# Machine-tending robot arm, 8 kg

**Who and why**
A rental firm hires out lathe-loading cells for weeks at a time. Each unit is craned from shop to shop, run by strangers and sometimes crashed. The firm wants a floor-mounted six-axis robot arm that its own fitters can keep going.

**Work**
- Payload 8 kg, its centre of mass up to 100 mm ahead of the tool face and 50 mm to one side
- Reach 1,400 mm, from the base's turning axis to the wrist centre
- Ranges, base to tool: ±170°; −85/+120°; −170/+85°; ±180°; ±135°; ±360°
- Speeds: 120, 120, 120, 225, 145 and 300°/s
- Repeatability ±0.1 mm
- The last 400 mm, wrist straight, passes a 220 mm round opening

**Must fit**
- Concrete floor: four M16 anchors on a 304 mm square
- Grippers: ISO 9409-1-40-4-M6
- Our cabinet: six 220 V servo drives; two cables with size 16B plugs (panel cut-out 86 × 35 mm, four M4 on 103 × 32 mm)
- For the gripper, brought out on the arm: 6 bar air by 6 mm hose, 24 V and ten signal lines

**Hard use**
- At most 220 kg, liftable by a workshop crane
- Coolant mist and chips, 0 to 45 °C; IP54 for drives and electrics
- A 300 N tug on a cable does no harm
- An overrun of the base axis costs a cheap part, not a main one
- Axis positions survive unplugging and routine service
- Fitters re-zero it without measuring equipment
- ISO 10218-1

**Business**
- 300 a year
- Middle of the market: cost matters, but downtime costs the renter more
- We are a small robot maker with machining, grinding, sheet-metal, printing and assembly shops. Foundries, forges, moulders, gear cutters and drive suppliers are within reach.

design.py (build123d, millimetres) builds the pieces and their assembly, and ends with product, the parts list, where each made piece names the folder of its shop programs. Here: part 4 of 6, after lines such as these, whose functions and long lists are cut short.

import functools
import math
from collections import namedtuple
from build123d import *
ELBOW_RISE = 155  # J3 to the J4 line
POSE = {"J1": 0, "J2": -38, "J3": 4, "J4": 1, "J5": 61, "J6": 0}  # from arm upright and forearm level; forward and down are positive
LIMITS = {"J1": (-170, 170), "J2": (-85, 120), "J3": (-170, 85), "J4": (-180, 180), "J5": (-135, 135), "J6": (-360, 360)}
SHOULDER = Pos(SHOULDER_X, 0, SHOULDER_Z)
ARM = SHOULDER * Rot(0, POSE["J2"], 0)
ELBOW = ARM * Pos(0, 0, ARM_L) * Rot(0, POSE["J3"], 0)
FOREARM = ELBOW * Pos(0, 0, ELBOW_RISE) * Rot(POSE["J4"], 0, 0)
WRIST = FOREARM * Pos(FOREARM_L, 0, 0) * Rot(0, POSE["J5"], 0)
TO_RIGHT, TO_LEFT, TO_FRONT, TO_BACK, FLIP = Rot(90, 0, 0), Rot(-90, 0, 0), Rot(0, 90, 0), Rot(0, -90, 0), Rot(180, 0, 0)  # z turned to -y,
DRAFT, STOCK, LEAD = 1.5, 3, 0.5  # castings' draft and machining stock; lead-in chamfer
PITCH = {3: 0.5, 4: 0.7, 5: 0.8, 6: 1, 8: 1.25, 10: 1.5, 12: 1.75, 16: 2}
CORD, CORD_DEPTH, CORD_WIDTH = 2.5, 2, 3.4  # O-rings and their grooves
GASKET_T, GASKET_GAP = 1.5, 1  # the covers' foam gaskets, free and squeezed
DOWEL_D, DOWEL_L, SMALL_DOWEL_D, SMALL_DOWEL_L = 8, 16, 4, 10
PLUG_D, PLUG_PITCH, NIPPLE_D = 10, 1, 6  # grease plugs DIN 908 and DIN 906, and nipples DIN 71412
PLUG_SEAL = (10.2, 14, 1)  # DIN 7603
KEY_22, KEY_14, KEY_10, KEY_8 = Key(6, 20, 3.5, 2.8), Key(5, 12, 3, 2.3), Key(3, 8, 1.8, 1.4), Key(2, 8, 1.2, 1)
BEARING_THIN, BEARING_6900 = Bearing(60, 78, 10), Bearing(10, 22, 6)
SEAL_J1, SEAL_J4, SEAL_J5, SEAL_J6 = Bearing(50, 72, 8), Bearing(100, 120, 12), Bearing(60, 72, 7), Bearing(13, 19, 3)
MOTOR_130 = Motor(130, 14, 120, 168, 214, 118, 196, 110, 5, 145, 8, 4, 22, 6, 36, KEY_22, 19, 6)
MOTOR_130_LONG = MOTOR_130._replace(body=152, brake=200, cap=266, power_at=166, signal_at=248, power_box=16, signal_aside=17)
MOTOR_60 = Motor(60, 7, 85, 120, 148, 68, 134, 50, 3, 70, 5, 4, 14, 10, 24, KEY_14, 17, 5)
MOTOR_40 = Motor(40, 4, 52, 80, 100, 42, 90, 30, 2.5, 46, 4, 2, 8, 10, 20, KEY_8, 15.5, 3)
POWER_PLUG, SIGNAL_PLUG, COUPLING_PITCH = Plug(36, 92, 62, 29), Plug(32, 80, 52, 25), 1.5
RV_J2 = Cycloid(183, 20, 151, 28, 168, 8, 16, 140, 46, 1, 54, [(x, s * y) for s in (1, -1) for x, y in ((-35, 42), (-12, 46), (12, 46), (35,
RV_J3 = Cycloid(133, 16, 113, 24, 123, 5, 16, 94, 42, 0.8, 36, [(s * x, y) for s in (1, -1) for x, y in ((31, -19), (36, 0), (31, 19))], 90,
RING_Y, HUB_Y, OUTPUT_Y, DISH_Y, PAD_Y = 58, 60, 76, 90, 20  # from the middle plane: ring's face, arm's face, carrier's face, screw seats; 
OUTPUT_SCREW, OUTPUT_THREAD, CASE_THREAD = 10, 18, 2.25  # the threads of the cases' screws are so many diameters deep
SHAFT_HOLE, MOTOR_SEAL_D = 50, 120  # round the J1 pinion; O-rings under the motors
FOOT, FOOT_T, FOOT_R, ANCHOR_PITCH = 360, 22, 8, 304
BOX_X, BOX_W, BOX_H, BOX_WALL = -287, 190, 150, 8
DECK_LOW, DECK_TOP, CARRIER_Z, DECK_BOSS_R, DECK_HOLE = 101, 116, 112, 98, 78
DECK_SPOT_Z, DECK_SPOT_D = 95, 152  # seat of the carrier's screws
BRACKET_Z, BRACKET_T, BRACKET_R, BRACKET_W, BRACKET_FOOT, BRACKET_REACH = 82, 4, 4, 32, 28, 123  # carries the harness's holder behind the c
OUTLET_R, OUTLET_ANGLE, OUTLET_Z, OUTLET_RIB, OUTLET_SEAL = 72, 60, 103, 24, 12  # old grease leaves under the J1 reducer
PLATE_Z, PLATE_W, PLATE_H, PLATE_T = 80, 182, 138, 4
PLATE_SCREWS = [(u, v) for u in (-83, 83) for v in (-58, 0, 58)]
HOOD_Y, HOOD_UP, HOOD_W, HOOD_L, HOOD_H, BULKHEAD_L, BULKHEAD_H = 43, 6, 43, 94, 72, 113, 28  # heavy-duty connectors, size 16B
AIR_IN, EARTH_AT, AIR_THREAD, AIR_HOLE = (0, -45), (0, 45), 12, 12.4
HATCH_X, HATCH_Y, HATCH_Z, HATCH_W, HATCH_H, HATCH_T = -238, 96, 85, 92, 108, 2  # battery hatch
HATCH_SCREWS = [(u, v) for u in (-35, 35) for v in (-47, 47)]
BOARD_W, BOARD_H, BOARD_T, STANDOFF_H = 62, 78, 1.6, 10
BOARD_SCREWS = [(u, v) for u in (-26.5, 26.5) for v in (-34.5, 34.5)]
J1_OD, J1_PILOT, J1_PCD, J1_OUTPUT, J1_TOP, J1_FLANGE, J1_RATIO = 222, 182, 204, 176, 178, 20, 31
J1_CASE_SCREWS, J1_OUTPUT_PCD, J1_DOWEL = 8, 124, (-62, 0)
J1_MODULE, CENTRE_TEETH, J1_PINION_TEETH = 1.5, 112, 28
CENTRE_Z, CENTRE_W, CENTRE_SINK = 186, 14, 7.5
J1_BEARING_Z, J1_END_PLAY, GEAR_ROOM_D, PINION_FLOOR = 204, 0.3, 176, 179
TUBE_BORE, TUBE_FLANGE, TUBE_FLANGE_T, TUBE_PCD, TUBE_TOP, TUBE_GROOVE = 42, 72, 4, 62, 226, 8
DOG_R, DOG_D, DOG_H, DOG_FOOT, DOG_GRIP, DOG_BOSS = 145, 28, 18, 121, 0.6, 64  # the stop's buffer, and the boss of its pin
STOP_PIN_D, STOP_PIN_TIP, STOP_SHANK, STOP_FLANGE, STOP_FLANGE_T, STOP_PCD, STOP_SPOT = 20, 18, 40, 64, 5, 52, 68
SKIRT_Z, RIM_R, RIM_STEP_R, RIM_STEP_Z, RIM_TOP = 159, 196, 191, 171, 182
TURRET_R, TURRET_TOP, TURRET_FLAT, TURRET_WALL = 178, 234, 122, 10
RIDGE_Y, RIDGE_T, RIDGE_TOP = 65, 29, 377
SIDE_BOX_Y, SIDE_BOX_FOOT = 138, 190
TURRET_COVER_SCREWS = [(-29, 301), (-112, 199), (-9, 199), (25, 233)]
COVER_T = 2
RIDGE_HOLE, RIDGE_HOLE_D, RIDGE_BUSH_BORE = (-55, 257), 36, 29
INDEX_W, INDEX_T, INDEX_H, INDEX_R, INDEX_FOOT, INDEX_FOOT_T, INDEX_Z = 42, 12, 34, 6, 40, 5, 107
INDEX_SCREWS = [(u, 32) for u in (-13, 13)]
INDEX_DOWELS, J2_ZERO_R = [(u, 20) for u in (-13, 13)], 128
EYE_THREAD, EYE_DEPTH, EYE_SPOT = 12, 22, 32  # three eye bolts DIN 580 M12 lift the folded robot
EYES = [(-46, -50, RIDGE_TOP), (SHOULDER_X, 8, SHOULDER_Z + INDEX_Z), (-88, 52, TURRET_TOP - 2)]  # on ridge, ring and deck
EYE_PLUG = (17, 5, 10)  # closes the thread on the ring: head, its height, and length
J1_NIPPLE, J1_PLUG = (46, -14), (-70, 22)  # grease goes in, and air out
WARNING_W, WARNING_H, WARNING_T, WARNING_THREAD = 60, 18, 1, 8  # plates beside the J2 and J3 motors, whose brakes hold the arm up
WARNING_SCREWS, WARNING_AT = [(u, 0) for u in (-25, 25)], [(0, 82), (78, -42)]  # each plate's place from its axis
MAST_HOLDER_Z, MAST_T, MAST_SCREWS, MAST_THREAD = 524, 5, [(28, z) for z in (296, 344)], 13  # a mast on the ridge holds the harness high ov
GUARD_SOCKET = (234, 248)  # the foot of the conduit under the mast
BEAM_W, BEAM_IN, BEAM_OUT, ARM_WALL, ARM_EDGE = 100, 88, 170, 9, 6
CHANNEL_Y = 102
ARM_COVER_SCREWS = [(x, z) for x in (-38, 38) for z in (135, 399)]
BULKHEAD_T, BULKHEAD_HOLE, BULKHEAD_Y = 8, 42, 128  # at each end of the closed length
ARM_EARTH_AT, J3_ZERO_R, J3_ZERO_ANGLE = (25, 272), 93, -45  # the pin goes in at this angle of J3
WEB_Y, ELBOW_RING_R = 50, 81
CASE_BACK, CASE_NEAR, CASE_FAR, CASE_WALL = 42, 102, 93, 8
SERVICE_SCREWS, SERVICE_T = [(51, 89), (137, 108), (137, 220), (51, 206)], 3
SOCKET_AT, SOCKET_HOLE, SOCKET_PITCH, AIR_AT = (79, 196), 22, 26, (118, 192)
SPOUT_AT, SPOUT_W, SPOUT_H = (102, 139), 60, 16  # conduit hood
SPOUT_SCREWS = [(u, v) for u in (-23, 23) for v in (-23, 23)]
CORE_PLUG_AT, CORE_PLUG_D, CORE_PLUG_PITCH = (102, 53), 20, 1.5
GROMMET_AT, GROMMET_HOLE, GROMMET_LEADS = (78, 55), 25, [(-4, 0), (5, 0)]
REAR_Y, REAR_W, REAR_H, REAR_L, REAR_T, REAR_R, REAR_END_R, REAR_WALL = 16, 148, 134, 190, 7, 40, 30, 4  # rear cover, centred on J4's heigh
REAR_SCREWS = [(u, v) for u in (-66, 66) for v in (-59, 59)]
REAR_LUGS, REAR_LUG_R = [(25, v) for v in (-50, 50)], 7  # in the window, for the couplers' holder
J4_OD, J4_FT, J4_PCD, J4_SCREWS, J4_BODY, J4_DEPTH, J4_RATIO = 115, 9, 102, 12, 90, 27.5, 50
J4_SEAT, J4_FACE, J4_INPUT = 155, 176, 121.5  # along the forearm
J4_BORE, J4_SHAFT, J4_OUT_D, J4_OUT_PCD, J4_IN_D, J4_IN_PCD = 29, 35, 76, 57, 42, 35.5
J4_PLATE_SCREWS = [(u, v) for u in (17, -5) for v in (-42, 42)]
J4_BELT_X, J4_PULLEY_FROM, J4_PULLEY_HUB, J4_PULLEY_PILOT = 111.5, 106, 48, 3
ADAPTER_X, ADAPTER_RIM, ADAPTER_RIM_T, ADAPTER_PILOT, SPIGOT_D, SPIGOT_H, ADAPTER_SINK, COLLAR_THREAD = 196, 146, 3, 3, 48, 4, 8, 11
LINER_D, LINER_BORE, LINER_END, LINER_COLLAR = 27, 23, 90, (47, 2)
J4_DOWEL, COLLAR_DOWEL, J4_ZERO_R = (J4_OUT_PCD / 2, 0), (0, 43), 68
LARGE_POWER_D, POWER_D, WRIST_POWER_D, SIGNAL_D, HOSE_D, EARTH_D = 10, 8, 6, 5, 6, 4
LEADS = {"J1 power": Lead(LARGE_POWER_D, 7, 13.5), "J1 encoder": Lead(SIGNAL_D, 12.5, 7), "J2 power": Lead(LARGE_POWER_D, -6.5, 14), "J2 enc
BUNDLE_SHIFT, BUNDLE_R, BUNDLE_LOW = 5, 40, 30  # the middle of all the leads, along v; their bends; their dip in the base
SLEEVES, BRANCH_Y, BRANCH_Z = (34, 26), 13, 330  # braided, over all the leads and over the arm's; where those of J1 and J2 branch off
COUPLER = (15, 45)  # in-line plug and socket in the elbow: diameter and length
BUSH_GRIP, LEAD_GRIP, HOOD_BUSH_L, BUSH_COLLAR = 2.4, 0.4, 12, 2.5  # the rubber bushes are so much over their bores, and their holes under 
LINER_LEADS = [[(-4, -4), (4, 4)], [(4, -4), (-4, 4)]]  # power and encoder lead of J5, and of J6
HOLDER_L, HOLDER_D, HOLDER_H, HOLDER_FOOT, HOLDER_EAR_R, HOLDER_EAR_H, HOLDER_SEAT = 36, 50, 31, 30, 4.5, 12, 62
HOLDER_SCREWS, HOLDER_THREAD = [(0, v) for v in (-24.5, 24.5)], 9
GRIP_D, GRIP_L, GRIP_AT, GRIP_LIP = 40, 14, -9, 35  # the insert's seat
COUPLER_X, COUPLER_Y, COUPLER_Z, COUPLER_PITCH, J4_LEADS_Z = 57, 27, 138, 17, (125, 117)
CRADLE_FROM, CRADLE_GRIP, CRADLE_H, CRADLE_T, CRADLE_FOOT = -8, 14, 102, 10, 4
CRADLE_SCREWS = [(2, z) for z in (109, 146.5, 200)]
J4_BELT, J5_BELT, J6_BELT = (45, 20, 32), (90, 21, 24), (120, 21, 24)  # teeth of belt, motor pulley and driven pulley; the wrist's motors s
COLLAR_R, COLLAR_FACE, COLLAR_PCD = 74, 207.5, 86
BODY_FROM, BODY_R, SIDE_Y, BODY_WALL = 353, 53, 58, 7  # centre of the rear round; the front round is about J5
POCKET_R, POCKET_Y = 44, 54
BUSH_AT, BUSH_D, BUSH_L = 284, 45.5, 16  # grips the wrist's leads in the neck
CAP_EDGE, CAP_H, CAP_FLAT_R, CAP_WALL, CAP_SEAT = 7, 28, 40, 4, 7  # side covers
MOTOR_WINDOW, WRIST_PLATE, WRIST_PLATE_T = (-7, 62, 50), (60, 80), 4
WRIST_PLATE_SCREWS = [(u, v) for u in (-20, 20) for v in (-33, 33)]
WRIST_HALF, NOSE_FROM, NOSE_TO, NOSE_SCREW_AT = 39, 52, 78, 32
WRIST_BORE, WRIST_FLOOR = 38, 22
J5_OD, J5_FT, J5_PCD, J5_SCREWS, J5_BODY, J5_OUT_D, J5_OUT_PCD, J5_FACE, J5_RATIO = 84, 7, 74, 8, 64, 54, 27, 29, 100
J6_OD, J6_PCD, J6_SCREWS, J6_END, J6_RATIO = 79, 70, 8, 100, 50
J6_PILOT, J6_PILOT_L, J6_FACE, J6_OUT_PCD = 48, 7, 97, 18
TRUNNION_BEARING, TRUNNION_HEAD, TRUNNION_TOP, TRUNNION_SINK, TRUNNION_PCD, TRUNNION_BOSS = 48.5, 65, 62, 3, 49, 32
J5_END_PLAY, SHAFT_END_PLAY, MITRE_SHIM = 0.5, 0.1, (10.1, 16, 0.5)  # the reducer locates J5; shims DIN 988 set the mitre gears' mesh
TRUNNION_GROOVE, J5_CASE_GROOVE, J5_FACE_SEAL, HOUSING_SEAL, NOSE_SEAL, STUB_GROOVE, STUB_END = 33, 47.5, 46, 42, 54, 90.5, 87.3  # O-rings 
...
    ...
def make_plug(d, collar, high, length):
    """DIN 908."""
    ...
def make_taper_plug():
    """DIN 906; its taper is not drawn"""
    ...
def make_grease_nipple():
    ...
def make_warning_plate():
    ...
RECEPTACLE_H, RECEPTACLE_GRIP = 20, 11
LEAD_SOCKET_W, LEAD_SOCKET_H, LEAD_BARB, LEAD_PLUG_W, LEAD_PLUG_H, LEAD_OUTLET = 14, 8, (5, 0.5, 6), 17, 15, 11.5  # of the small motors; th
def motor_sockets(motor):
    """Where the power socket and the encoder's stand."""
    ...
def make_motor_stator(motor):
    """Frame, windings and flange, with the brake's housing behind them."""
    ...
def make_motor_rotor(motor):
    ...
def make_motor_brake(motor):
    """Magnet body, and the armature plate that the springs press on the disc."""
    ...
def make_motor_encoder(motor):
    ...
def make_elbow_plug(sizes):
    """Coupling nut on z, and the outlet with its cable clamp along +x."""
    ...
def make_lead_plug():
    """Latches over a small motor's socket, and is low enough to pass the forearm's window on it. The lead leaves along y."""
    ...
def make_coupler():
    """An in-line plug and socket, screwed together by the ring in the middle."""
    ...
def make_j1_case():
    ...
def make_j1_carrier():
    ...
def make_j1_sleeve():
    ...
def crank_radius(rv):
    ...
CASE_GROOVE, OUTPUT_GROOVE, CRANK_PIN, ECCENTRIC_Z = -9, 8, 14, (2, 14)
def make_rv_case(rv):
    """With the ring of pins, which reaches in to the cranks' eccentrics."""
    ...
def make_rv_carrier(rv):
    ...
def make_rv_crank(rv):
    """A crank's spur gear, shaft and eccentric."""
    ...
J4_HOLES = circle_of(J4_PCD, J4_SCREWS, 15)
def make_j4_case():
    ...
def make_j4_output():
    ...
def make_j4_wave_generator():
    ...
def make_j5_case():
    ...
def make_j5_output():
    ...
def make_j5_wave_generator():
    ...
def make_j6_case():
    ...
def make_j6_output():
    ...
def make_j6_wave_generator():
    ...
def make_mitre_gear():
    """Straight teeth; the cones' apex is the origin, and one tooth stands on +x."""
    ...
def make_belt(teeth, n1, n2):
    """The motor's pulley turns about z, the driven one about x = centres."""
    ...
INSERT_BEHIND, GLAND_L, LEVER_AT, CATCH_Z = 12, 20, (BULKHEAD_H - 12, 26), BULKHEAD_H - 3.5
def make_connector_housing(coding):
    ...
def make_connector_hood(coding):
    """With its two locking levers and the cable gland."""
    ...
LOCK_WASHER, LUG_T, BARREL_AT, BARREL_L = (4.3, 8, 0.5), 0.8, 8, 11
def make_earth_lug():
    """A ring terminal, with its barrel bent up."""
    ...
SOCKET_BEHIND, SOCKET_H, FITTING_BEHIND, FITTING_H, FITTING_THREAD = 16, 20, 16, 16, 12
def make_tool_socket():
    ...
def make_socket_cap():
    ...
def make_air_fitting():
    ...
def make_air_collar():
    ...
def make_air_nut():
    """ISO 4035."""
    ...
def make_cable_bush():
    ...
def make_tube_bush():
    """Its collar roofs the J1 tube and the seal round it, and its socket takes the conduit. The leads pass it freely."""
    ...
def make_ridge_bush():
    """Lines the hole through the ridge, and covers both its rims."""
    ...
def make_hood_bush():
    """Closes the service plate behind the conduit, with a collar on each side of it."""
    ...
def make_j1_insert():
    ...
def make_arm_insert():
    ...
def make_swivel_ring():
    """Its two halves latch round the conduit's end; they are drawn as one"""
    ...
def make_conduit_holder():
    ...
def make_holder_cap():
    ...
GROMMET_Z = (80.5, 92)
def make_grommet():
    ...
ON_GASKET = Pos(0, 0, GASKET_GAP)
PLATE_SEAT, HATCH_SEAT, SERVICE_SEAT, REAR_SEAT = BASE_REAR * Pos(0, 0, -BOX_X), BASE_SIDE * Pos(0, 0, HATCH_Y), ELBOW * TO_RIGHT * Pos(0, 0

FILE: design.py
PLATE, HATCH, SERVICE_FACE, REAR_COVER = PLATE_SEAT * ON_GASKET, HATCH_SEAT * ON_GASKET * Pos(0, 0, HATCH_T) * FLIP, SERVICE_SEAT * ON_GASKET, REAR_SEAT * ON_GASKET
HOODS = [PLATE * Pos(*p, PLATE_T) for p in HOOD_PLACES]
EARTHS = [PLATE * Pos(*EARTH_AT) * FLIP, Pos(*BASE_EARTH_AT, DECK_SPOT_Z) * FLIP * Rot(0, 0, 180), ARM * TO_RIGHT * Pos(*ARM_EARTH_AT, CHANNEL_Y) * Rot(0, 0, -90)]  # on bare metal: plate, base and lower arm
TURRET_SIDE, ARM_SIDE = TO_RIGHT * Pos(0, 0, SIDE_BOX_Y), ARM * TO_RIGHT * Pos(0, 0, BEAM_OUT)
BRACKET, MAST_FACE = Pos(BOX_X - GASKET_GAP, 0, BRACKET_Z), TO_RIGHT * Pos(0, 0, RIDGE_Y - RIDGE_T - MAST_T)
HOLDERS = [TURRET_WEDGE * ON_WEDGE, *[ARM * at * ON_WEDGE for at in ARM_WEDGES], MAST_FACE * Pos(0, MAST_HOLDER_Z) * FLIP * Rot(0, 0, 90), BRACKET * Pos(BRACKET_REACH, 0) * FLIP * Rot(0, 0, 180)]
SIDE_HOLDER, LOW_HOLDER, HIGH_HOLDER, MAST_HOLDER, BASE_HOLDER = HOLDERS
RIDGE_BUSH = TO_RIGHT * Pos(*RIDGE_HOLE, RIDGE_Y - RIDGE_T)
SPOUT, SOCKET = (SERVICE_FACE * Pos(*p, SERVICE_T) for p in (SPOUT_AT, SOCKET_AT))
AIR_PORTS = [PLATE * Pos(*AIR_IN, PLATE_T), SERVICE_FACE * Pos(*AIR_AT, SERVICE_T)]
AIR_NUTS = [at * Pos(0, 0, -t) * FLIP * Rot(0, 0, 90) for at, t in zip(AIR_PORTS, (PLATE_T, SERVICE_T))]

J2_RING, J3_RING = SHOULDER * TO_RIGHT, ELBOW * TO_RIGHT
J2_HUB, J3_HUB = (ARM * at for at, rv in ARM_HUBS)
WARNINGS = [J2_WARNING, ELBOW * J3_WARNING]
J2_CASE, J2_CARRIER, J3_CASE, J3_CARRIER = (at * Pos(0, 0, rv_seat(rv)) for at, rv in ((J2_RING, RV_J2), (J2_HUB, RV_J2), (J3_RING, RV_J3), (J3_HUB, RV_J3)))
J2_CRANKS, J3_CRANKS = ([at * Pos(*p) * Rot(0, 0, rv.cranks + 180 / rv.teeth) for p in circle_of(2 * crank_radius(rv), 2, rv.cranks)] for at, rv in ((J2_CARRIER, RV_J2), (J3_CARRIER, RV_J3)))
LARGE_MOTORS = [J1_MOTOR, *[at * Pos(0, 0, -PAD_Y) * Rot(0, 0, -90) for at in (J2_RING, J3_RING)]]
LARGE_ROTORS = [J1_MOTOR * Rot(0, 0, 180 / J1_PINION_TEETH), *[at * Pos(0, 0, -PAD_Y) * Rot(0, 0, rv.cranks) for at, rv in ((J2_HUB, RV_J2), (J3_HUB, RV_J3))]]
LARGE_SIZES = [MOTOR_130_LONG, MOTOR_130_LONG, MOTOR_130]
OUTLET_TURNS = [(165, 120), (-90, -90), (90, 90)]  # of each large motor's power and encoder plug
POWER_PLUGS, SIGNAL_PLUGS = ([at * Pos(*motor_sockets(sizes)[k]) * TO_FRONT * Rot(0, 0, turns[k]) for at, sizes, turns in zip(LARGE_MOTORS, LARGE_SIZES, OUTLET_TURNS)] for k in (0, 1))
DOWELS = [radial(J1_DOWEL, CARRIER_Z), *[at * radial(rv.dowel, OUTPUT_Y) * FLIP for at, rv in ((J2_HUB, RV_J2), (J3_HUB, RV_J3))]]
GREASE_PLUGS = [Pos(*J1_PLUG, TURRET_TOP - 2), J2_HUB * Pos(*RV_J2.plug, DISH_Y), J3_HUB * Pos(*RV_J3.plug, DISH_Y)]
# All gear rooms are filled with lithium grease NLGI 00 for robot reducers. It goes in at a nipple and out at a plug on the far side: at J1
# under the reducer, and in the wrist behind the mitre gears and the J6 reducer. The J4 and J5 units are greased for life.
NIPPLES = [J2_NIPPLE, ELBOW * J3_NIPPLE, Pos(*J1_NIPPLE, TURRET_TOP), WRIST * WRIST_NIPPLE]

J4_CASE, J4_OUTPUT, J4_STATOR = ELBOW * J4_AXIS, FOREARM * COLLAR, ELBOW * J4_MOTOR
J4_ROTOR, J4_WAVE = J4_STATOR * Rot(0, 0, J4_DRIVE.turn1), J4_CASE * Rot(0, 0, J4_DRIVE.turn2)
WRIST_BELTS = [FOREARM * side * Pos(x, 0, 0) for side, x in WRIST_MOTORS]  # J5, then J6
WRIST_STATORS = [at * Pos(0, 0, POCKET_Y) * Rot(0, 0, 180) for at in WRIST_BELTS]
MOTOR_PULLEYS = [at * Rot(0, 0, drive.turn1) for at, drive in zip(WRIST_BELTS, (J5_DRIVE, J6_DRIVE))]
WRIST_ROTORS = [at * Pos(0, 0, POCKET_Y) for at in MOTOR_PULLEYS]
J5_CASE, J5_OUTPUT, TRUNNION, NOSE = FOREARM * J5_AXIS * TO_RIGHT, WRIST * TO_RIGHT, WRIST * TO_LEFT, WRIST * TO_FRONT
CROSS_TURN = J6_DRIVE.turn2 - POSE["J5"]
J5_WAVE, CROSS_SHAFT, J6_WAVE = J5_CASE * Rot(0, 0, J5_DRIVE.turn2), TRUNNION * Rot(0, 0, CROSS_TURN), NOSE * Rot(0, 0, 90 - 180 / MITRE_TEETH - CROSS_TURN)
SHAFT_ENDS = [*MOTOR_PULLEYS, J5_WAVE, CROSS_SHAFT, J6_WAVE]
WRIST_BEARINGS = [at * Pos(0, 0, z) for at in (TRUNNION, NOSE) for z in BEARING_AT]
THIN_BEARINGS = [Pos(0, 0, J1_BEARING_Z), TRUNNION * Pos(0, 0, TRUNNION_BEARING)]
SIDE_SEATS = [FOREARM * side * Pos(CAP_MID, 0, SIDE_Y) for side, x in WRIST_MOTORS]
SIDE_COVERS = [at * ON_GASKET for at in SIDE_SEATS]
CLOCKING_PINS = [INDEX * Pos(*INDEX_DOWELS[1]), J4_OUTPUT * radial(COLLAR_DOWEL, ADAPTER_X), *[J5_OUTPUT * radial(p, J5_FACE) for p in J5_DOWELS], NOSE * radial(J6_DOWEL, J6_FACE) * FLIP]
TAPER_PLUGS = [*[Pos(*p, DECK_TOP) for p in BASE_FIXTURE_HOLES], *[Pos(*p, TURRET_TOP - 2) for p in TURRET_FIXTURE_HOLES], OUTLET, NOSE * NOSE_PORT]
SMALL_MOTORS = [(J4_STATOR, MOTOR_60), *[(at, MOTOR_40) for at in WRIST_STATORS]]
POWER_LEAD_PLUGS, SIGNAL_LEAD_PLUGS = ([at * Pos(*motor_sockets(sizes)[k]) * TO_FRONT for at, sizes in SMALL_MOTORS] for k in (0, 1))
SMALL_WASHER, LARGE_WASHER = (3.2, 11, 2.5), (5.3, 20, 3)  # they span a hub's bore, and pass the end screw's pull to the hub
CAP, BUTTON = "ISO4762", "ISO7380"
Screws = namedtuple("Screws", "size places")


def screws(size, at, points, z, under=False):
    """Heads bearing at z of a place: from above, or from under it."""
    return Screws(size, [at * Pos(*p, z) * (FLIP if under else HERE) for p in points])


def key_place(at, shaft_d, key, z):
    return at * Pos(shaft_d / 2 - key.shaft, 0, z)


def o_ring_bore(groove_in):
    return groove_in - 2 * CORD_DEPTH


ANCHOR_Z = FOOT_T - ANCHOR_SPOT[1]
# Cap screws are class 12.9. Every screw in metal but the earth screws is set with thread-locking compound, and the faces of the
# J2 and J3 carriers get liquid gasket round their screws; product has no word for either
SCREWS = {
    "Connector plate screw": screws((BUTTON, 5, 12), PLATE, PLATE_SCREWS, PLATE_T),
    "Connector screw": screws((CAP, 4, 8), PLATE, HOOD_HOLES, PLATE_T + 4),
    "Earth screw": Screws((CAP, 4, 6), [at * Pos(0, 0, LOCK_WASHER[2] + LUG_T) for at in EARTHS]),
    "Hatch screw": screws((BUTTON, 4, 10), HATCH_SEAT, HATCH_SCREWS, GASKET_GAP + HATCH_T),
    "Board screw": screws((CAP, 3, 8), HATCH, BOARD_SCREWS, STANDOFF_H + BOARD_T),
    "J1 carrier screw": screws((CAP, 10, 35), HERE, CARRIER_SCREWS, DECK_SPOT_Z, True),
    "Tube screw": screws((CAP, 4, 10), HERE, TUBE_HOLES, CARRIER_Z - TUBE_FLANGE_T, True),
    "J1 case screw": screws((CAP, 8, 35), HERE, J1_CASE_HOLES, SKIRT_Z - J1_FLANGE, True),
    "Centre gear screw": screws((CAP, 5, 12), HERE, CENTRE_HOLES, CENTRE_Z + CENTRE_W - CENTRE_SINK),
    "J1 pinion screw": screws((CAP, 6, 16), LARGE_ROTORS[0], ON_AXIS, J1_GEAR.screw_seat),
    "J2 gear screw": screws((CAP, 6, 70), LARGE_ROTORS[1], ON_AXIS, J2_GEAR.screw_seat),
    "J3 gear screw": screws((CAP, 6, 70), LARGE_ROTORS[2], ON_AXIS, J3_GEAR.screw_seat),
    **{f"J{k} motor screw": screws((CAP, 8, 25), at, motor_holes(MOTOR_130), -MOTOR_130.flange, True) for k, at in enumerate(LARGE_MOTORS, 1)},
    "Turret cover screw": screws((BUTTON, 5, 10), TURRET_SIDE, TURRET_COVER_SCREWS, COVER_T),
    "Index block screw": screws((CAP, 5, 12), INDEX, INDEX_SCREWS, INDEX_FOOT_T),
    "Warning plate screw": Screws((CAP, 3, 6), [at * Pos(*p, WARNING_T) for at in WARNINGS for p in WARNING_SCREWS]),
    "Stop screw": screws((CAP, 5, 16), STOP, STOP_SCREWS, STOP_TOP),
    "Bracket screw": screws((CAP, 5, 8), PLATE, BRACKET_HOLES, -BRACKET_T, True),
    "Mast screw": screws((CAP, 6, 16), MAST_FACE, MAST_SCREWS, 0, True),
    "Holder screw": Screws((CAP, 4, 50), [at * Pos(*p, HOLDER_H + HOLDER_EAR_H) for at in HOLDERS for p in HOLDER_SCREWS]),
    "J2 case screw": screws((CAP, RV_J2.screw, 35), J2_CASE, case_holes(RV_J2), RV_J2.flange),
    "J2 hub screw": screws((CAP, OUTPUT_SCREW, 30), J2_HUB, RV_J2.bolts, DISH_Y),
    "J3 hub screw": screws((CAP, OUTPUT_SCREW, 30), J3_HUB, RV_J3.bolts, DISH_Y),
    "Arm cover screw": screws((BUTTON, 5, 10), ARM_SIDE, ARM_COVER_SCREWS, COVER_T),
    "J3 case screw": screws((CAP, RV_J3.screw, 25), J3_CASE, case_holes(RV_J3), RV_J3.flange),
    "Rear cover screw": screws((CAP, 5, 16), REAR_COVER, REAR_SCREWS, REAR_T),
    "Service plate screw": screws((BUTTON, 4, 12), SERVICE_FACE, SERVICE_SCREWS, SERVICE_T),
    "Socket screw": screws((CAP, 3, 6), SERVICE_FACE, SOCKET_SCREWS, SERVICE_T + 3),
    "Hood screw": screws((BUTTON, 4, 20), SPOUT, SPOUT_SCREWS, SPOUT_H),
    "Coupler holder screw": screws((CAP, 4, 12), REAR_SEAT, REAR_LUGS, CRADLE_FOOT),
    "Coupler cap screw": screws(("TAPPING", 2.9, 19), J3_RING, CRADLE_SCREWS, COUPLER_Y + CRADLE_T),
    "J4 case screw": screws((CAP, 4, 16), J4_CASE, J4_HOLES, J4_SEAT + J4_FT),
    "J4 motor screw": screws((CAP, 5, 12), J4_STATOR, motor_holes(MOTOR_60), -MOTOR_60.flange, True),
    "J4 plate screw": screws((CAP, 5, 12), J4_STATOR, J4_PLATE_SCREWS, 0, True),
    "J4 shaft screw": screws((CAP, 5, 12), J4_ROTOR, ON_AXIS, J4_PULLEY_END + LARGE_WASHER[2]),
    "J4 pulley screw": screws((CAP, 3, 20), J4_WAVE, J4_IN_HOLES, J4_PULLEY_FROM, True),
    "Adapter screw": screws((CAP, 4, 20), J4_OUTPUT, J4_OUT_HOLES, ADAPTER_X - ADAPTER_SINK),
    "Collar screw": screws((CAP, 8, 20), J4_OUTPUT, COLLAR_HOLES, COLLAR_FACE),
    **{f"J{k} motor screw": screws((CAP, 4, 8), at, motor_holes(MOTOR_40), -MOTOR_40.flange, True) for k, at in enumerate(WRIST_STATORS, 5)},
    **{f"J{k} plate screw": screws((CAP, 4, 10), at, WRIST_PLATE_SCREWS, WRIST_PLATE_T) for k, at in enumerate(WRIST_STATORS, 5)},
    "Shaft end screw": Screws((CAP, 3, 8), [at * Pos(0, 0, WASHER_Z + SMALL_WASHER[2]) for at in SHAFT_ENDS]),
    "J5 case screw": screws((CAP, 3, 16), J5_CASE, J5_HOLES, POCKET_Y + J5_FT),
    "J5 output screw": screws((CAP, 4, 16), J5_OUTPUT, J5_OUT_HOLES, WRIST_FLOOR, True),
    "Trunnion screw": screws((CAP, 4, 30), TRUNNION, TRUNNION_HOLES, TRUNNION_TOP - TRUNNION_SINK),
    "Nose screw": screws((CAP, 5, 30), NOSE, NOSE_HOLES, NOSE_TO - NOSE_SINK),

    "J6 case screw": screws((CAP, 4, 30), NOSE, J6_HOLES, J6_END),
    "Flange screw": screws((CAP, 3, 10), NOSE, J6_OUT_HOLES, FLANGE_SEAT),
    **{f"{side} cover screw": screws((CAP, 4, 16), at, CAP_HOLES, CAP_SEAT) for side, at in zip(("Right", "Left"), SIDE_COVERS)},
}


def fitted(name):
    return [at * make_screw(*SCREWS[name].size) for at in SCREWS[name].places]


def every(*names):
    return [f"{name}-{k}" for name in names for k in range(1, len(SCREWS[name].places) + 1)]


def copies(name, *numbers):
    return [f"{name}-{k}" for k in numbers]


def motor(kind, k=1, parts=("stator", "brake", "encoder", "rotor")):
    return [f"{kind} motor {part}-{k}" for part in parts]


def rings(name, *numbers):
    return [f"{name} {ring} ring-{k}" for k in numbers for ring in ("outer", "inner")]


def spot_of(at):
    return list(at.position)


def axis_of(at, way=1):
    return list(Plane(at).z_dir * way)


def put(names, at, travel):
    """A step of the assembly: it comes along the z of a place, from below it if the travel is negative."""
    return {"put": [names] if isinstance(names, str) else names, "from": axis_of(at, math.copysign(1, travel)), "travel": abs(travel)}


def tighten(name, *numbers, deep=0):
    size, places = SCREWS[name]
    return put(copies(name, *numbers) or every(name), places[numbers[0] - 1 if numbers else 0], size[2] + 10 + deep)


def earth(k, travel=20):
    return put(f"Earth lock washer-{k}", EARTHS[k - 1], travel), put(f"Earth lug-{k}", EARTHS[k - 1], travel), tighten("Earth screw", k, deep=travel - 20)


def holder(k):
    """Foot, insert, cap and screws of a conduit's holder."""
    return [f"Conduit holder-{k}", f"Arm insert-{k}" if k <= 3 else f"J1 insert-{k - 3}", f"Holder cap-{k}", *copies("Holder screw", 2 * k - 1, 2 * k)]


def close_holder(k, at, travel):
    return *[put(name, at, travel) for name in holder(k)[:3]], tighten("Holder screw", 2 * k - 1, 2 * k)


def group(name, first, *steps):
    return {"group": name, "steps": [{"put": [first] if isinstance(first, str) else first}, *steps]}


def hinge(name, on, moves, at, way=1, **more):
    return {"name": name, "type": "hinge", "on": on, "moves": moves, "at": spot_of(at), "axis": axis_of(at, way), **more}


def axis(name, on, moves, at):
    return hinge(name, on, moves, at, range=[limit - POSE[name] for limit in LIMITS[name]])


def tapped(points, d, start, end, pitch=None, male=False):
    return [{"male": male, "d": d, "pitch": pitch or PITCH[d], "from": [*p, start], "to": [*p, end]} for p in points]


def made(name, material, finish):
    return {name: {"folder": name.lower().replace(" ", "_"), "material": material, "finish": finish}}


def bought(what, material, finish, grams, threads=None):
    return {"bought": what, "material": material, "finish": finish, "grams": grams, **({"threads": threads} if threads else {})}


def coupling(motor, which):
    (x, y, z), plug = motor_sockets(motor)[which], (POWER_PLUG, SIGNAL_PLUG)[which]
    return [{"male": True, "d": plug.thread, "pitch": COUPLING_PITCH, "from": [x + RECEPTACLE_H, y, z], "to": [x + 5, y, z]}] if motor in LARGE_SIZES else None


def motor_pieces(kind, power, torque, sizes, stator, rotor, brake, encoder):
    what = f"AC servo motor {sizes.side} mm, 220 V {power} W, {torque} N m, {3 * torque:.3g} N m peak, 3000 rpm, with shaft seal, 24 V brake, absolute encoder and thermal protector"
    return {f"{kind} motor stator": bought(what, "aluminium", "black paint", stator, coupling(sizes, 0)), f"{kind} motor brake": bought(what, "steel", "zinc steel", brake),
            f"{kind} motor encoder": bought(what, "aluminium", "black paint", encoder, coupling(sizes, 1)),
            f"{kind} motor rotor": bought(what, "steel", "bright steel", rotor, tapped(ON_AXIS, sizes.end_screw, sizes.end, sizes.end - 2.5 * sizes.end_screw))}


# ---------------------------------------------------------------- the harness: ways as (body, point, heading)


def way(body, at, *stations):
    return [(body, (at * Pos(*spot)).position, (at * Pos(*heading)).position - at.position) for spot, heading in stations]


def sections(bundle):
    """The bundle's section at each of its points; it doesn't twist on its way."""
    across, before, places = Vector(0, 0, -1), bundle[0][2].normalized(), []
    for _, spot, heading in bundle:
        heading = heading.normalized()
        across -= (before + heading) * (across.dot(heading) / (1 + before.dot(heading)))
        places.append(Location(Plane(spot, x_dir=across, z_dir=heading)))
        before = heading
    return places


def section_at(bundle, at):
    """The bundle's section at a place on one of its straights."""
    return Location(at.position, min(sections(bundle), key=lambda section: (section.position - at.position).length).orientation)


def strand(bundle, name):
    """One lead of a bundle, from its plug in the base; it keeps its place in the bundle's section."""
    _, u, v = LEADS[name]
    return [*lead_start(name), *[(body, (at * Pos(u, v - BUNDLE_SHIFT * (k < len(THROUGH_J1)))).position, heading) for k, ((body, _, heading), at) in enumerate(zip(bundle, sections(bundle)))]]


def bend(body, at, r, start, end):
    """A way round the z of a place, from one angle to the other."""
    count, turn = math.ceil(abs(end - start) / 40), math.copysign(90, end - start)
    return way(body, at, *[((*polar(r, a), 0), (*polar(1, a + turn), 0)) for a in (start + (end - start) * k / count for k in range(count + 1))])


def in_holder(body, at, start, end):
    return way(body, at, *[((x, 0, HOLDER_H), (end - start, 0, 0)) for x in (start, end)])


def cable(d, points, finish="black rubber"):
    return {"d": d, "finish": finish, "through": [[body, list(spot), list(heading.normalized())] for body, spot, heading in points]}


X, Y, Z, NX, NZ = (1, 0, 0), (0, 1, 0), (0, 0, 1), (-1, 0, 0), (0, 0, -1)
INSERT_X, GLAND_X, HOOD_Z = BOX_X - GASKET_GAP - PLATE_T + INSERT_BEHIND, BOX_X - GASKET_GAP - PLATE_T - BULKHEAD_H - HOOD_H - GLAND_L, PLATE_Z + HOOD_UP
POLE_Z = {"J6 power": 47, "J5 power": 54, "arm earth": 60, "J1 power": 68, "J4 power": 77, "J3 power": 85, "J2 power": 95,
          "J6 encoder": 48, "tool": 56, "J1 encoder": 64, "J3 encoder": 71, "J4 encoder": 78, "J2 encoder": 85, "J5 encoder": 92}  # where each lead leaves its insert
MOUTH, HEEL = HOLDER_L / 2, -HOLDER_L / 2

# J1: the leads hang loose, each on its own, from the holder on the mast to that in the base. Of these 630 mm, 454 run straight along
# the axis, in the liner and in a conduit that turns with the turret: 270 degrees a metre, in torsion cable made for 360.
GUARD_CONDUIT = way("turret", HERE, ((0, 0, GUARD_SOCKET[0]), Z), ((0, 0, MAST_HOLDER_Z), Z))
UP_THE_TUBE = [*in_holder("base", BASE_HOLDER, MOUTH, HEEL), *bend("base", TO_RIGHT * Pos(-BUNDLE_R, BUNDLE_LOW + BUNDLE_R), BUNDLE_R, -90, 0), *GUARD_CONDUIT[1:]]
OVER_THE_MAST = [*bend("turret", TO_RIGHT * Pos(-BUNDLE_R, MAST_HOLDER_Z - HEEL), BUNDLE_R, 0, 180), *way("turret", HERE, ((-43, 18, 420), NZ), ((RIDGE_HOLE[0], BRANCH_Y, BRANCH_Z), NZ))]
THROUGH_J1 = [*UP_THE_TUBE, *OVER_THE_MAST]
THROUGH_THE_RIDGE = [*bend("turret", RIDGE_BUSH * Pos(0, BUNDLE_R, -4) * TO_FRONT, BUNDLE_R, 0, -90), *way("turret", RIDGE_BUSH, ((-0.5, 0, RIDGE_T - 7), (0.05, 0, 1))), *in_holder("turret", SIDE_HOLDER, HEEL, GRIP_AT)]
LOWER_CONDUIT = [*in_holder("turret", SIDE_HOLDER, 0, MOUTH), *way("turret", HERE, ((70, -143, 266), (1, -0.55, 0.05)), ((135, -169, 276), (1, -0.4, 0.4)), ((189, -189, 317), (0.6, -0.3, 1))),
                 *way("arm", ARM, ((-15, -200, -74), (0.65, 0, 1)), ((9, -181, 31), (0, 0.3, 1))), *in_holder("arm", LOW_HOLDER, MOUTH, 0)]
UPPER_CONDUIT = [*in_holder("arm", HIGH_HOLDER, 0, MOUTH), *way("arm", ARM, ((4, -205, 496), (0.3, -0.8, 1))),
                 *way("elbow", ELBOW, ((50, -253, 15), (0.55, -0.1, 1)), ((81, -238, 80), (0.45, 0.65, 1)), ((99, -180, 127), (0.1, 1, 0.4))), *way("elbow", SPOUT, ((0, 0, SPOUT_H), NZ), ((0, 0, BUSH_COLLAR + 0.5), NZ))]
INTO_THE_ARM = [*THROUGH_J1, *THROUGH_THE_RIDGE, *LOWER_CONDUIT, *in_holder("arm", LOW_HOLDER, GRIP_AT, HEEL), *way("arm", ARM, ((0, 2 - BULKHEAD_Y, ROOF_ENDS[0] + 20), Z))]
UP_THE_ARM = [*INTO_THE_ARM, *way("arm", ARM, ((0, 2 - BULKHEAD_Y, ROOF_ENDS[1] - 20), Z)), *in_holder("arm", HIGH_HOLDER, HEEL, GRIP_AT), *UPPER_CONDUIT, *way("elbow", SPOUT, ((0, 0, -HOOD_BUSH_L), NZ))]
HOOD_BUSH = section_at(UP_THE_ARM, SPOUT)
GRIPS = [section_at(UP_THE_ARM, at * Pos(GRIP_AT, 0, HOLDER_H)) for at in HOLDERS]
J4_WAYS, *WRIST_COUPLERS = [[ELBOW * at for _, at in pair] for pair in CRADLE_WAYS]


def from_plug(y, z):
    return way("base", HERE, ((INSERT_X, y, z), X), ((INSERT_X + 6, y, z), X))


def lead_start(name):
    if name == "air":
        return way("base", AIR_PORTS[0], ((0, 0, -FITTING_BEHIND), NZ))
    return from_plug(HOOD_Y if name == "tool" or "encoder" in name else -HOOD_Y, POLE_Z[name])


def harness(name, bundle, *points, finish="black rubber"):
    return cable(LEADS[name].d, [*strand(bundle, name), *points], finish)


def into_lug(body, k):
    return way(body, EARTHS[k], ((BARREL_AT, 0, LOCK_WASHER[2] + BARREL_L), NZ))


def coupler_end(at, z=0):
    return way("elbow", at, ((0, 0, z), Z))


def outlet(body, plug, sizes):
    return way(body, plug, ((sizes.outlet, 0, sizes.reach), NX))


def into_plug(body, plug, side):
    return way(body, plug, ((0, side * LEAD_PLUG_W / 2, LEAD_OUTLET), (0, -side, 0)))


def to_j4_motor(name, which, *stations):
    held = [*coupler_end(J4_WAYS[which], COUPLER_X - CASE_BACK), *coupler_end(J4_WAYS[which], CRADLE_L)]
    return harness(name, UP_THE_ARM, *held, *way("elbow", ELBOW, *stations), *into_plug("elbow", (POWER_LEAD_PLUGS, SIGNAL_LEAD_PLUGS)[which][0], 1))


def wrist_lead(k, which, side, *stations):
    """Power (which = 0) or encoder lead of the J5 (k = 0) or J6 motor, from its coupler. It is squeezed behind the coupler and in the forearm's bush,
    and lies loose in the 590 mm between: J4 twists it by 305 degrees a metre, in torsion cable made for 360."""
    (u, v), z = LINER_LEADS[k][which], ELBOW_RISE + 8 * (k + 2 * which - 1.5)
    loop = [*bend("elbow", ELBOW * Pos(-108, -8, z), 28, 270, 55), *way("elbow", ELBOW, ((-40, -8, z), X), ((36, -8, z), X), ((LINER_END, u, ELBOW_RISE + v), X))]
    neck = way("forearm", FOREARM, ((ADAPTER_TO, u, v), X), ((BUSH_AT + BUSH_L, u, v), X), *stations)
    held = [*coupler_end(WRIST_COUPLERS[k][which], COUPLER[1]), *coupler_end(WRIST_COUPLERS[k][which], CRADLE_L)]
    return cable((WRIST_POWER_D, SIGNAL_D)[which], [*held, *loop, *neck, *into_plug("forearm", (POWER_LEAD_PLUGS, SIGNAL_LEAD_PLUGS)[which][k + 1], side)])


def through_grommet(name, which, *stations):
    """Power or encoder lead of J3: under the guard, through the grommet and on to the motor's plug."""
    (x, y), r = moved(GROMMET_LEADS, *GROMMET_AT)[which], 3 * POWER_D + 2
    down = [*way("elbow", ELBOW, ((x + 6, -30, 113), (-0.25, 1, 0))), *bend("elbow", ELBOW * Pos(x, y - r, GROMMET_Z[1]) * TO_FRONT, r, 180, 90), *way("elbow", ELBOW, ((x, y, 76), NZ), *stations)]
    return harness(name, UP_THE_ARM, *down, *outlet("elbow", (POWER_PLUGS, SIGNAL_PLUGS)[which][2], (POWER_PLUG, SIGNAL_PLUG)[which]))


if __name__ == "__main__":
    assembly = Compound(children=[
        # ---- base
        Location() * make_base(),  # Base-1
        *[Pos(*p, ANCHOR_Z) * make_screw(CAP, 16, ANCHOR_Z) for p in ANCHORS],  # Floor anchor
        *[at * make_taper_plug() for at in TAPER_PLUGS],  # Taper plug
        PLATE_SEAT * make_connector_gasket(),  # Connector gasket-1
        PLATE * make_connector_plate(),  # Connector plate-1
        *[screw for screw in fitted("Connector plate screw")],  # Connector plate screw
        HOODS[0] * make_connector_housing(1),  # Connector housing-1
        HOODS[0] * make_connector_hood(1),  # Connector hood-1
        HOODS[1] * make_connector_housing(-1),  # Signal housing-1
        HOODS[1] * make_connector_hood(-1),  # Signal hood-1
        *[screw for screw in fitted("Connector screw")],  # Connector screw
        *[at * make_ring(*LOCK_WASHER) for at in EARTHS],  # Earth lock washer
        *[at * Pos(0, 0, LOCK_WASHER[2]) * make_earth_lug() for at in EARTHS],  # Earth lug
        *[screw for screw in fitted("Earth screw")],  # Earth screw
        *[at * make_air_fitting() for at in AIR_PORTS],  # Air fitting
        *[at * make_air_collar() for at in AIR_PORTS],  # Air collar
        *[at * make_air_nut() for at in AIR_NUTS],  # Air nut
        BRACKET * make_harness_bracket(),  # Harness bracket-1
        *[screw for screw in fitted("Bracket screw")],  # Bracket screw
        HATCH_SEAT * make_hatch_gasket(),  # Hatch gasket-1
        HATCH * make_battery_hatch(),  # Battery hatch-1
        *[screw for screw in fitted("Hatch screw")],  # Hatch screw
        *[HATCH * Pos(*p) * make_ring(3, STANDOFF_HOLE, STANDOFF_H) for p in BOARD_SCREWS],  # Standoff
        HATCH * Pos(0, 0, STANDOFF_H) * make_battery_board(),  # Battery board-1
        *[screw for screw in fitted("Board screw")],  # Board screw
        # ---- J1
        Location() * make_j1_carrier(),  # J1 carrier-1
        Location() * make_j1_case(),  # J1 case-1
        Location() * make_j1_sleeve(),  # J1 input sleeve-1
        *[screw for screw in fitted("J1 carrier screw")],  # J1 carrier screw
        *[screw for screw in fitted("J1 case screw")],  # J1 case screw
        *[at * make_diamond_pin(DOWEL_D, DOWEL_L) for at in DOWELS],  # Dowel
        J4_OUTPUT * radial(J4_DOWEL, J4_FACE) * FLIP * make_diamond_pin(SMALL_DOWEL_D, SMALL_DOWEL_L),  # J4 dowel-1
        INDEX * Pos(*INDEX_DOWELS[0], -SMALL_DOWEL_L / 2) * make_dowel(SMALL_DOWEL_D, SMALL_DOWEL_L),  # Small dowel-1
        *[at * make_diamond_pin(SMALL_DOWEL_D, SMALL_DOWEL_L) for at in CLOCKING_PINS],  # Clocking pin
        Pos(*OUTLET_AT, CARRIER_Z - CORD_DEPTH / 2) * make_o_ring(OUTLET_SEAL),  # Outlet O-ring-1
        Pos(0, 0, SKIRT_Z + 8) * make_o_ring(o_ring_bore(J1_PILOT)),  # J1 case O-ring-1
        Location() * make_cable_tube(),  # Cable tube-1
        Location() * make_j1_liner(),  # J1 liner-1
        Location() * make_tube_bush(),  # Tube bush-1
        Pos(0, 0, CARRIER_Z + TUBE_GROOVE) * make_o_ring(o_ring_bore(SEAL_J1.d)),  # Tube O-ring-1
        *[screw for screw in fitted("Tube screw")],  # Tube screw
        Pos(0, 0, CENTRE_Z) * make_centre_gear(),  # Centre gear-1
        *[screw for screw in fitted("Centre gear screw")],  # Centre gear screw
        *[at * make_bearing_ring(BEARING_THIN, True) for at in THIN_BEARINGS],  # Thin bearing outer ring
        *[at * make_bearing_ring(BEARING_THIN, False) for at in THIN_BEARINGS],  # Thin bearing inner ring
        Pos(0, 0, J1_SEAL_TOP) * FLIP * make_shaft_seal(SEAL_J1, True),  # J1 seal-1
        STOP * make_stop_pin(),  # Stop pin-1
        *[screw for screw in fitted("Stop screw")],  # Stop screw
        STOP * Pos(0, 0, DOG_FOOT) * make_ring(STOP_PIN_TIP - DOG_GRIP, DOG_D, DOG_H),  # J1 buffer-1
        LARGE_ROTORS[0] * make_j1_pinion(),  # J1 pinion-1
        *[screw for screw in fitted("J1 pinion screw")],  # J1 pinion screw
        # ---- the motors of J1, J2 and J3
        *[at * make_motor_stator(MOTOR_130_LONG) for at in LARGE_MOTORS[:2]],  # Large motor stator
        *[at * make_motor_brake(MOTOR_130_LONG) for at in LARGE_MOTORS[:2]],  # Large motor brake
        *[at * make_motor_encoder(MOTOR_130_LONG) for at in LARGE_MOTORS[:2]],  # Large motor encoder
        *[at * make_motor_rotor(MOTOR_130_LONG) for at in LARGE_ROTORS[:2]],  # Large motor rotor
        LARGE_MOTORS[2] * make_motor_stator(MOTOR_130),  # J3 motor stator-1
        LARGE_MOTORS[2] * make_motor_brake(MOTOR_130),  # J3 motor brake-1
        LARGE_MOTORS[2] * make_motor_encoder(MOTOR_130),  # J3 motor encoder-1
        LARGE_ROTORS[2] * make_motor_rotor(MOTOR_130),  # J3 motor rotor-1
        *[key_place(at, MOTOR_130.shaft, KEY_22, MOTOR_130.key_at) * make_key(KEY_22) for at in LARGE_ROTORS],  # Large key
        *[at * Pos(0, 0, CORD_DEPTH / 2) * make_o_ring(MOTOR_SEAL_D) for at in LARGE_MOTORS],  # Motor O-ring
        *[at * make_elbow_plug(POWER_PLUG) for at in POWER_PLUGS],  # Power plug
        *[at * make_elbow_plug(SIGNAL_PLUG) for at in SIGNAL_PLUGS],  # Encoder plug
        *[screw for screw in fitted("J1 motor screw")],  # J1 motor screw
        *[screw for screw in fitted("J2 motor screw")],  # J2 motor screw
        *[screw for screw in fitted("J3 motor screw")],  # J3 motor screw
        *[at * make_ring(*PLUG_SEAL) for at in GREASE_PLUGS],  # Plug seal
        *[at * Pos(0, 0, PLUG_SEAL[2]) * make_plug(PLUG_D, 14, 3, 8) for at in GREASE_PLUGS],  # Grease plug
        *[at * make_grease_nipple() for at in NIPPLES],  # Grease nipple
        # ---- turret and J2
        Location() * make_turret(),  # Turret-1
        TURRET_SIDE * make_turret_cover(),  # Turret cover-1
        *[screw for screw in fitted("Turret cover screw")],  # Turret cover screw
        INDEX * make_index_block(),  # Index block-1
        *[screw for screw in fitted("Index block screw")],  # Index block screw
        Pos(*EYES[1]) * make_plug(EYE_THREAD, *EYE_PLUG),  # Eye plug-1
        *[at * make_warning_plate() for at in WARNINGS],  # Warning plate
        *[screw for screw in fitted("Warning plate screw")],  # Warning plate screw
        MAST_FACE * make_harness_mast(),  # Harness mast-1
        *[screw for screw in fitted("Mast screw")],  # Mast screw
        RIDGE_BUSH * make_ridge_bush(),  # Ridge bush-1
        *[at * make_conduit_holder() for at in HOLDERS],  # Conduit holder
        *[at * make_holder_cap() for at in HOLDERS],  # Holder cap
        *[at * make_arm_insert() for at in GRIPS[:3]],  # Arm insert
        *[at * make_j1_insert() for at in GRIPS[3:]],  # J1 insert
        *[screw for screw in fitted("Holder screw")],  # Holder screw
        J2_CASE * make_rv_case(RV_J2),  # J2 case-1
        J2_CARRIER * make_rv_carrier(RV_J2),  # J2 carrier-1
        *[at * make_rv_crank(RV_J2) for at in J2_CRANKS],  # J2 crank gear
        J2_CASE * Pos(0, 0, CASE_GROOVE) * make_o_ring(o_ring_bore(RV_J2.pilot)),  # J2 case O-ring-1
        J2_HUB * Pos(0, 0, OUTPUT_Y - OUTPUT_GROOVE) * make_o_ring(o_ring_bore(RV_J2.output)),  # J2 hub O-ring-1
        *[screw for screw in fitted("J2 case screw")],  # J2 case screw
        *[screw for screw in fitted("J2 hub screw")],  # J2 hub screw
        LARGE_ROTORS[1] * make_j2_input_gear(),  # J2 input gear-1
        *[screw for screw in fitted("J2 gear screw")],  # J2 gear screw
        # ---- lower arm and J3
        ARM * make_lower_arm(),  # Lower arm-1
        ARM_SIDE * make_arm_cover(),  # Arm cover-1
        *[screw for screw in fitted("Arm cover screw")],  # Arm cover screw
        J3_CASE * make_rv_case(RV_J3),  # J3 case-1
        J3_CARRIER * make_rv_carrier(RV_J3),  # J3 carrier-1
        *[at * make_rv_crank(RV_J3) for at in J3_CRANKS],  # J3 crank gear
        J3_CASE * Pos(0, 0, CASE_GROOVE) * make_o_ring(o_ring_bore(RV_J3.pilot)),  # J3 case O-ring-1
        J3_HUB * Pos(0, 0, OUTPUT_Y - OUTPUT_GROOVE) * make_o_ring(o_ring_bore(RV_J3.output)),  # J3 hub O-ring-1
        *[screw for screw in fitted("J3 case screw")],  # J3 case screw
        *[screw for screw in fitted("J3 hub screw")],  # J3 hub screw
        LARGE_ROTORS[2] * make_j3_input_gear(),  # J3 input gear-1
        *[screw for screw in fitted("J3 gear screw")],  # J3 gear screw
        # ---- elbow
        ELBOW * make_elbow_housing(),  # Elbow housing-1
        J3_RING * Pos(*CORE_PLUG_AT, WEB_Y - 1) * make_plug(CORE_PLUG_D, 25, 4, 14),  # Core plug-1
        ELBOW * Pos(*GROMMET_AT) * make_grommet(),  # Grommet-1
        *[power * make_coupler() for power, _ in WRIST_COUPLERS],  # Power coupler
        *[signal * make_coupler() for _, signal in WRIST_COUPLERS],  # Encoder coupler
        ELBOW * make_coupler_holder(),  # Coupler holder-1
        *[screw for screw in fitted("Coupler holder screw")],  # Coupler holder screw
        ELBOW * make_coupler_cap(),  # Coupler cap-1
        *[screw for screw in fitted("Coupler cap screw")],  # Coupler cap screw
        REAR_SEAT * make_rear_gasket(),  # Rear gasket-1
        REAR_COVER * make_rear_cover(),  # Rear cover-1
        *[screw for screw in fitted("Rear cover screw")],  # Rear cover screw
        SERVICE_SEAT * make_service_gasket(),  # Service gasket-1
        SERVICE_FACE * make_service_plate(),  # Service plate-1
        HOOD_BUSH * make_hood_bush(),  # Hood bush-1
        *[screw for screw in fitted("Service plate screw")],  # Service plate screw
        SPOUT * make_conduit_hood(),  # Conduit hood-1
        SPOUT * make_swivel_ring(),  # Swivel ring-1
        *[screw for screw in fitted("Hood screw")],  # Hood screw
        SOCKET * make_tool_socket(),  # Tool socket-1
        SOCKET * make_socket_cap(),  # Socket cap-1
        *[screw for screw in fitted("Socket screw")],  # Socket screw
        # ---- J4
        J4_CASE * make_j4_case(),  # J4 case-1
        J4_OUTPUT * make_j4_output(),  # J4 output-1

        J4_WAVE * make_j4_wave_generator(),  # J4 wave generator-1
        *[screw for screw in fitted("J4 case screw")],  # J4 case screw
        J4_WAVE * make_j4_input_pulley(),  # J4 input pulley-1
        *[screw for screw in fitted("J4 pulley screw")],  # J4 pulley screw
        J4_STATOR * make_motor_stator(MOTOR_60),  # J4 motor stator-1
        J4_STATOR * make_motor_brake(MOTOR_60),  # J4 motor brake-1
        J4_STATOR * make_motor_encoder(MOTOR_60),  # J4 motor encoder-1
        J4_ROTOR * make_motor_rotor(MOTOR_60),  # J4 motor rotor-1
        key_place(J4_ROTOR, MOTOR_60.shaft, KEY_14, MOTOR_60.key_at) * make_key(KEY_14),  # J4 key-1
        J4_ROTOR * make_j4_motor_pulley(),  # J4 motor pulley-1
        J4_ROTOR * Pos(0, 0, J4_PULLEY_END) * make_ring(*LARGE_WASHER),  # J4 washer-1
        *[screw for screw in fitted("J4 shaft screw")],  # J4 shaft screw
        J4_STATOR * make_j4_motor_plate(),  # J4 motor plate-1
        *[screw for screw in fitted("J4 motor screw")],  # J4 motor screw
        *[screw for screw in fitted("J4 plate screw")],  # J4 plate screw
        J4_CASE * Pos(-J4_DRIVE.centres, 0, J4_BELT_X) * make_belt(*J4_BELT),  # J4 belt-1
        J4_CASE * Pos(0, 0, J4_SEAL_X + SEAL_J4.w) * FLIP * make_shaft_seal(SEAL_J4),  # J4 seal-1
        J4_OUTPUT * make_j4_adapter(),  # J4 adapter-1
        *[screw for screw in fitted("Adapter screw")],  # Adapter screw
        J4_OUTPUT * make_j4_liner(),  # J4 liner-1
        # ---- forearm, with the motors and belts of the wrist
        FOREARM * make_forearm(),  # Forearm-1
        J4_OUTPUT * Pos(0, 0, BUSH_AT) * make_cable_bush(),  # Cable bush-1
        *[screw for screw in fitted("Collar screw")],  # Collar screw
        *[at * make_side_gasket() for at in SIDE_SEATS],  # Side gasket
        *[at * make_side_cover() for at in SIDE_COVERS],  # Side cover
        *[screw for screw in fitted("Right cover screw")],  # Right cover screw
        *[screw for screw in fitted("Left cover screw")],  # Left cover screw
        *[at * make_motor_stator(MOTOR_40) for at in WRIST_STATORS],  # Wrist motor stator
        *[at * make_motor_brake(MOTOR_40) for at in WRIST_STATORS],  # Wrist motor brake
        *[at * make_motor_encoder(MOTOR_40) for at in WRIST_STATORS],  # Wrist motor encoder
        *[at * make_motor_rotor(MOTOR_40) for at in WRIST_ROTORS],  # Wrist motor rotor
        *[at * make_lead_plug() for at in POWER_LEAD_PLUGS],  # Small power plug
        *[at * make_lead_plug() for at in SIGNAL_LEAD_PLUGS],  # Small encoder plug
        *[at * make_wrist_motor_plate() for at in WRIST_STATORS],  # Wrist motor plate
        *[screw for screw in fitted("J5 motor screw")],  # J5 motor screw
        *[screw for screw in fitted("J6 motor screw")],  # J6 motor screw
        *[screw for screw in fitted("J5 plate screw")],  # J5 plate screw
        *[screw for screw in fitted("J6 plate screw")],  # J6 plate screw
        *[at * make_wrist_motor_pulley() for at in MOTOR_PULLEYS],  # Wrist motor pulley
        *[at * make_wrist_pulley() for at in (J5_WAVE, CROSS_SHAFT)],  # Wrist pulley
        *[key_place(at, MOTOR_40.shaft, KEY_8, PULLEY_KEY_AT) * make_key(KEY_8) for at in SHAFT_ENDS],  # Small key
        *[at * Pos(0, 0, WASHER_Z) * make_ring(*SMALL_WASHER) for at in SHAFT_ENDS],  # Shaft end washer
        *[screw for screw in fitted("Shaft end screw")],  # Shaft end screw
        WRIST_BELTS[0] * Pos(0, 0, WRIST_BELT_Y) * make_belt(*J5_BELT),  # J5 belt-1
        WRIST_BELTS[1] * Pos(0, 0, WRIST_BELT_Y) * make_belt(*J6_BELT),  # J6 belt-1
        # ---- J5
        J5_CASE * make_j5_case(),  # J5 case-1
        J5_OUTPUT * make_j5_output(),  # J5 output-1
        J5_WAVE * make_j5_wave_generator(),  # J5 wave generator-1
        *[screw for screw in fitted("J5 case screw")],  # J5 case screw
        *[screw for screw in fitted("J5 output screw")],  # J5 output screw
        J5_CASE * Pos(0, 0, J5_CASE_GROOVE) * make_o_ring(o_ring_bore(J5_BODY)),  # J5 case O-ring-1
        J5_OUTPUT * Pos(0, 0, J5_FACE - CORD_DEPTH / 2) * make_o_ring(J5_FACE_SEAL),  # J5 output O-ring-1
        WRIST * make_wrist_housing(),  # Wrist housing-1
        TRUNNION * make_trunnion(),  # Trunnion-1
        TRUNNION * Pos(0, 0, TRUNNION_GROOVE) * make_o_ring(o_ring_bore(WRIST_BORE)),  # Trunnion O-ring-1
        TRUNNION * Pos(0, 0, J5_BEARING_FLOOR - SEAL_J5.w) * make_shaft_seal(SEAL_J5, True),  # J5 seal-1
        TRUNNION * Pos(0, 0, BEARING_LAND[1] - 2 * LEAD) * FLIP * make_shaft_seal(SEAL_J6),  # Cross shaft seal-1
        *[screw for screw in fitted("Trunnion screw")],  # Trunnion screw
        # ---- J6
        *[at * make_mitre_shaft() for at in (CROSS_SHAFT, J6_WAVE)],  # Mitre shaft
        *[at * make_mitre_gear() for at in (CROSS_SHAFT, J6_WAVE)],  # Mitre gear
        *[at * Pos(0, 0, MITRE_BACK - MITRE_SHIM[2]) * make_ring(*MITRE_SHIM) for at in (CROSS_SHAFT, J6_WAVE)],  # Mitre shim
        *[key_place(at, BEARING_6900.d, KEY_10, MITRE_KEY_AT) * make_key(KEY_10) for at in (CROSS_SHAFT, J6_WAVE)],  # Mitre key
        *[at * make_bearing_ring(BEARING_6900, True) for at in WRIST_BEARINGS],  # Wrist bearing outer ring
        *[at * make_bearing_ring(BEARING_6900, False) for at in WRIST_BEARINGS],  # Wrist bearing inner ring
        *[at * make_bearing_spacer() for at in (CROSS_SHAFT, J6_WAVE)],  # Bearing spacer
        NOSE * make_wrist_nose(),  # Wrist nose-1
        NOSE * Pos(0, 0, NOSE_FROM - CORD_DEPTH / 2) * make_o_ring(HOUSING_SEAL),  # Nose O-ring-1
        NOSE * Pos(0, 0, NOSE_TO - CORD_DEPTH / 2) * make_o_ring(NOSE_SEAL),  # J6 case O-ring-1
        *[screw for screw in fitted("Nose screw")],  # Nose screw
        NOSE * make_j6_case(),  # J6 case-1
        NOSE * make_j6_output(),  # J6 output-1
        J6_WAVE * make_j6_wave_generator(),  # J6 wave generator-1
        *[screw for screw in fitted("J6 case screw")],  # J6 case screw
        NOSE * make_tool_flange(),  # Tool flange-1
        NOSE * Pos(0, 0, STUB_GROOVE) * make_o_ring(o_ring_bore(END_SINK[0])),  # Flange O-ring-1
        *[screw for screw in fitted("Flange screw")],  # Flange screw
    ])

    GREY, BLACK, OLIVE, DARK_STEEL, STEEL, ALUMINIUM = "#807e84 paint", "#15151b paint", "#1e2019 paint", "blackened steel", "bright steel", "aluminium"
    EARTH_COLOUR = "#9ab52a plastic"
    GEAR_STEEL, SHEET, ALLOY, CAST_ALLOY = "case-hardening steel 16MnCr5", "steel DC01", "aluminium 6061-T6", "aluminium A356"
    J1_UNIT = f"hollow cycloidal reducer, {J1_RATIO} to 1, 490 N m, with main bearings"
    J2_UNIT, J3_UNIT = (f"two-stage cycloidal reducer, size {size}, {rv_ratio(rv)} to 1, {torque} N m, with main bearings" for rv, size, torque in ((RV_J2, 60, 600), (RV_J3, 25, 245)))
    J4_UNIT = f"strain wave reducer, size 25 with hollow shaft {J4_BORE}, {J4_RATIO} to 1, 39 N m, with crossed roller bearing"
    J5_UNIT = f"strain wave reducer, shaft-input unit 17, {J5_RATIO} to 1, 24 N m, with crossed roller bearing"
    J6_UNIT = f"strain wave reducer, unit 17, {J6_RATIO} to 1, 16 N m, with crossed roller bearing"
    THIN, SMALL = "thin section bearing 60 x 78 x 10, radial, 11.4 kN, 2RS, clearance C3", "ball bearing 6900, 10 x 22 x 6, 2RS, clearance C3"
    FIXED = ("stator", "brake", "encoder")
    COUPLERS = [*copies("Power coupler", 1, 2), *copies("Encoder coupler", 1, 2)]
    SCREW_FINISH = {CAP: DARK_STEEL, "Service plate screw": DARK_STEEL, "Socket screw": "zinc steel"}

    product = {
        "name": "Six-axis machine-tending robot, 8 kg",
        "yearly": 300,
        "pieces": {
            **made("Base", "cast iron", BLACK),
            **made("Turret", "ductile iron", GREY),
            **made("Lower arm", "ductile iron", GREY),
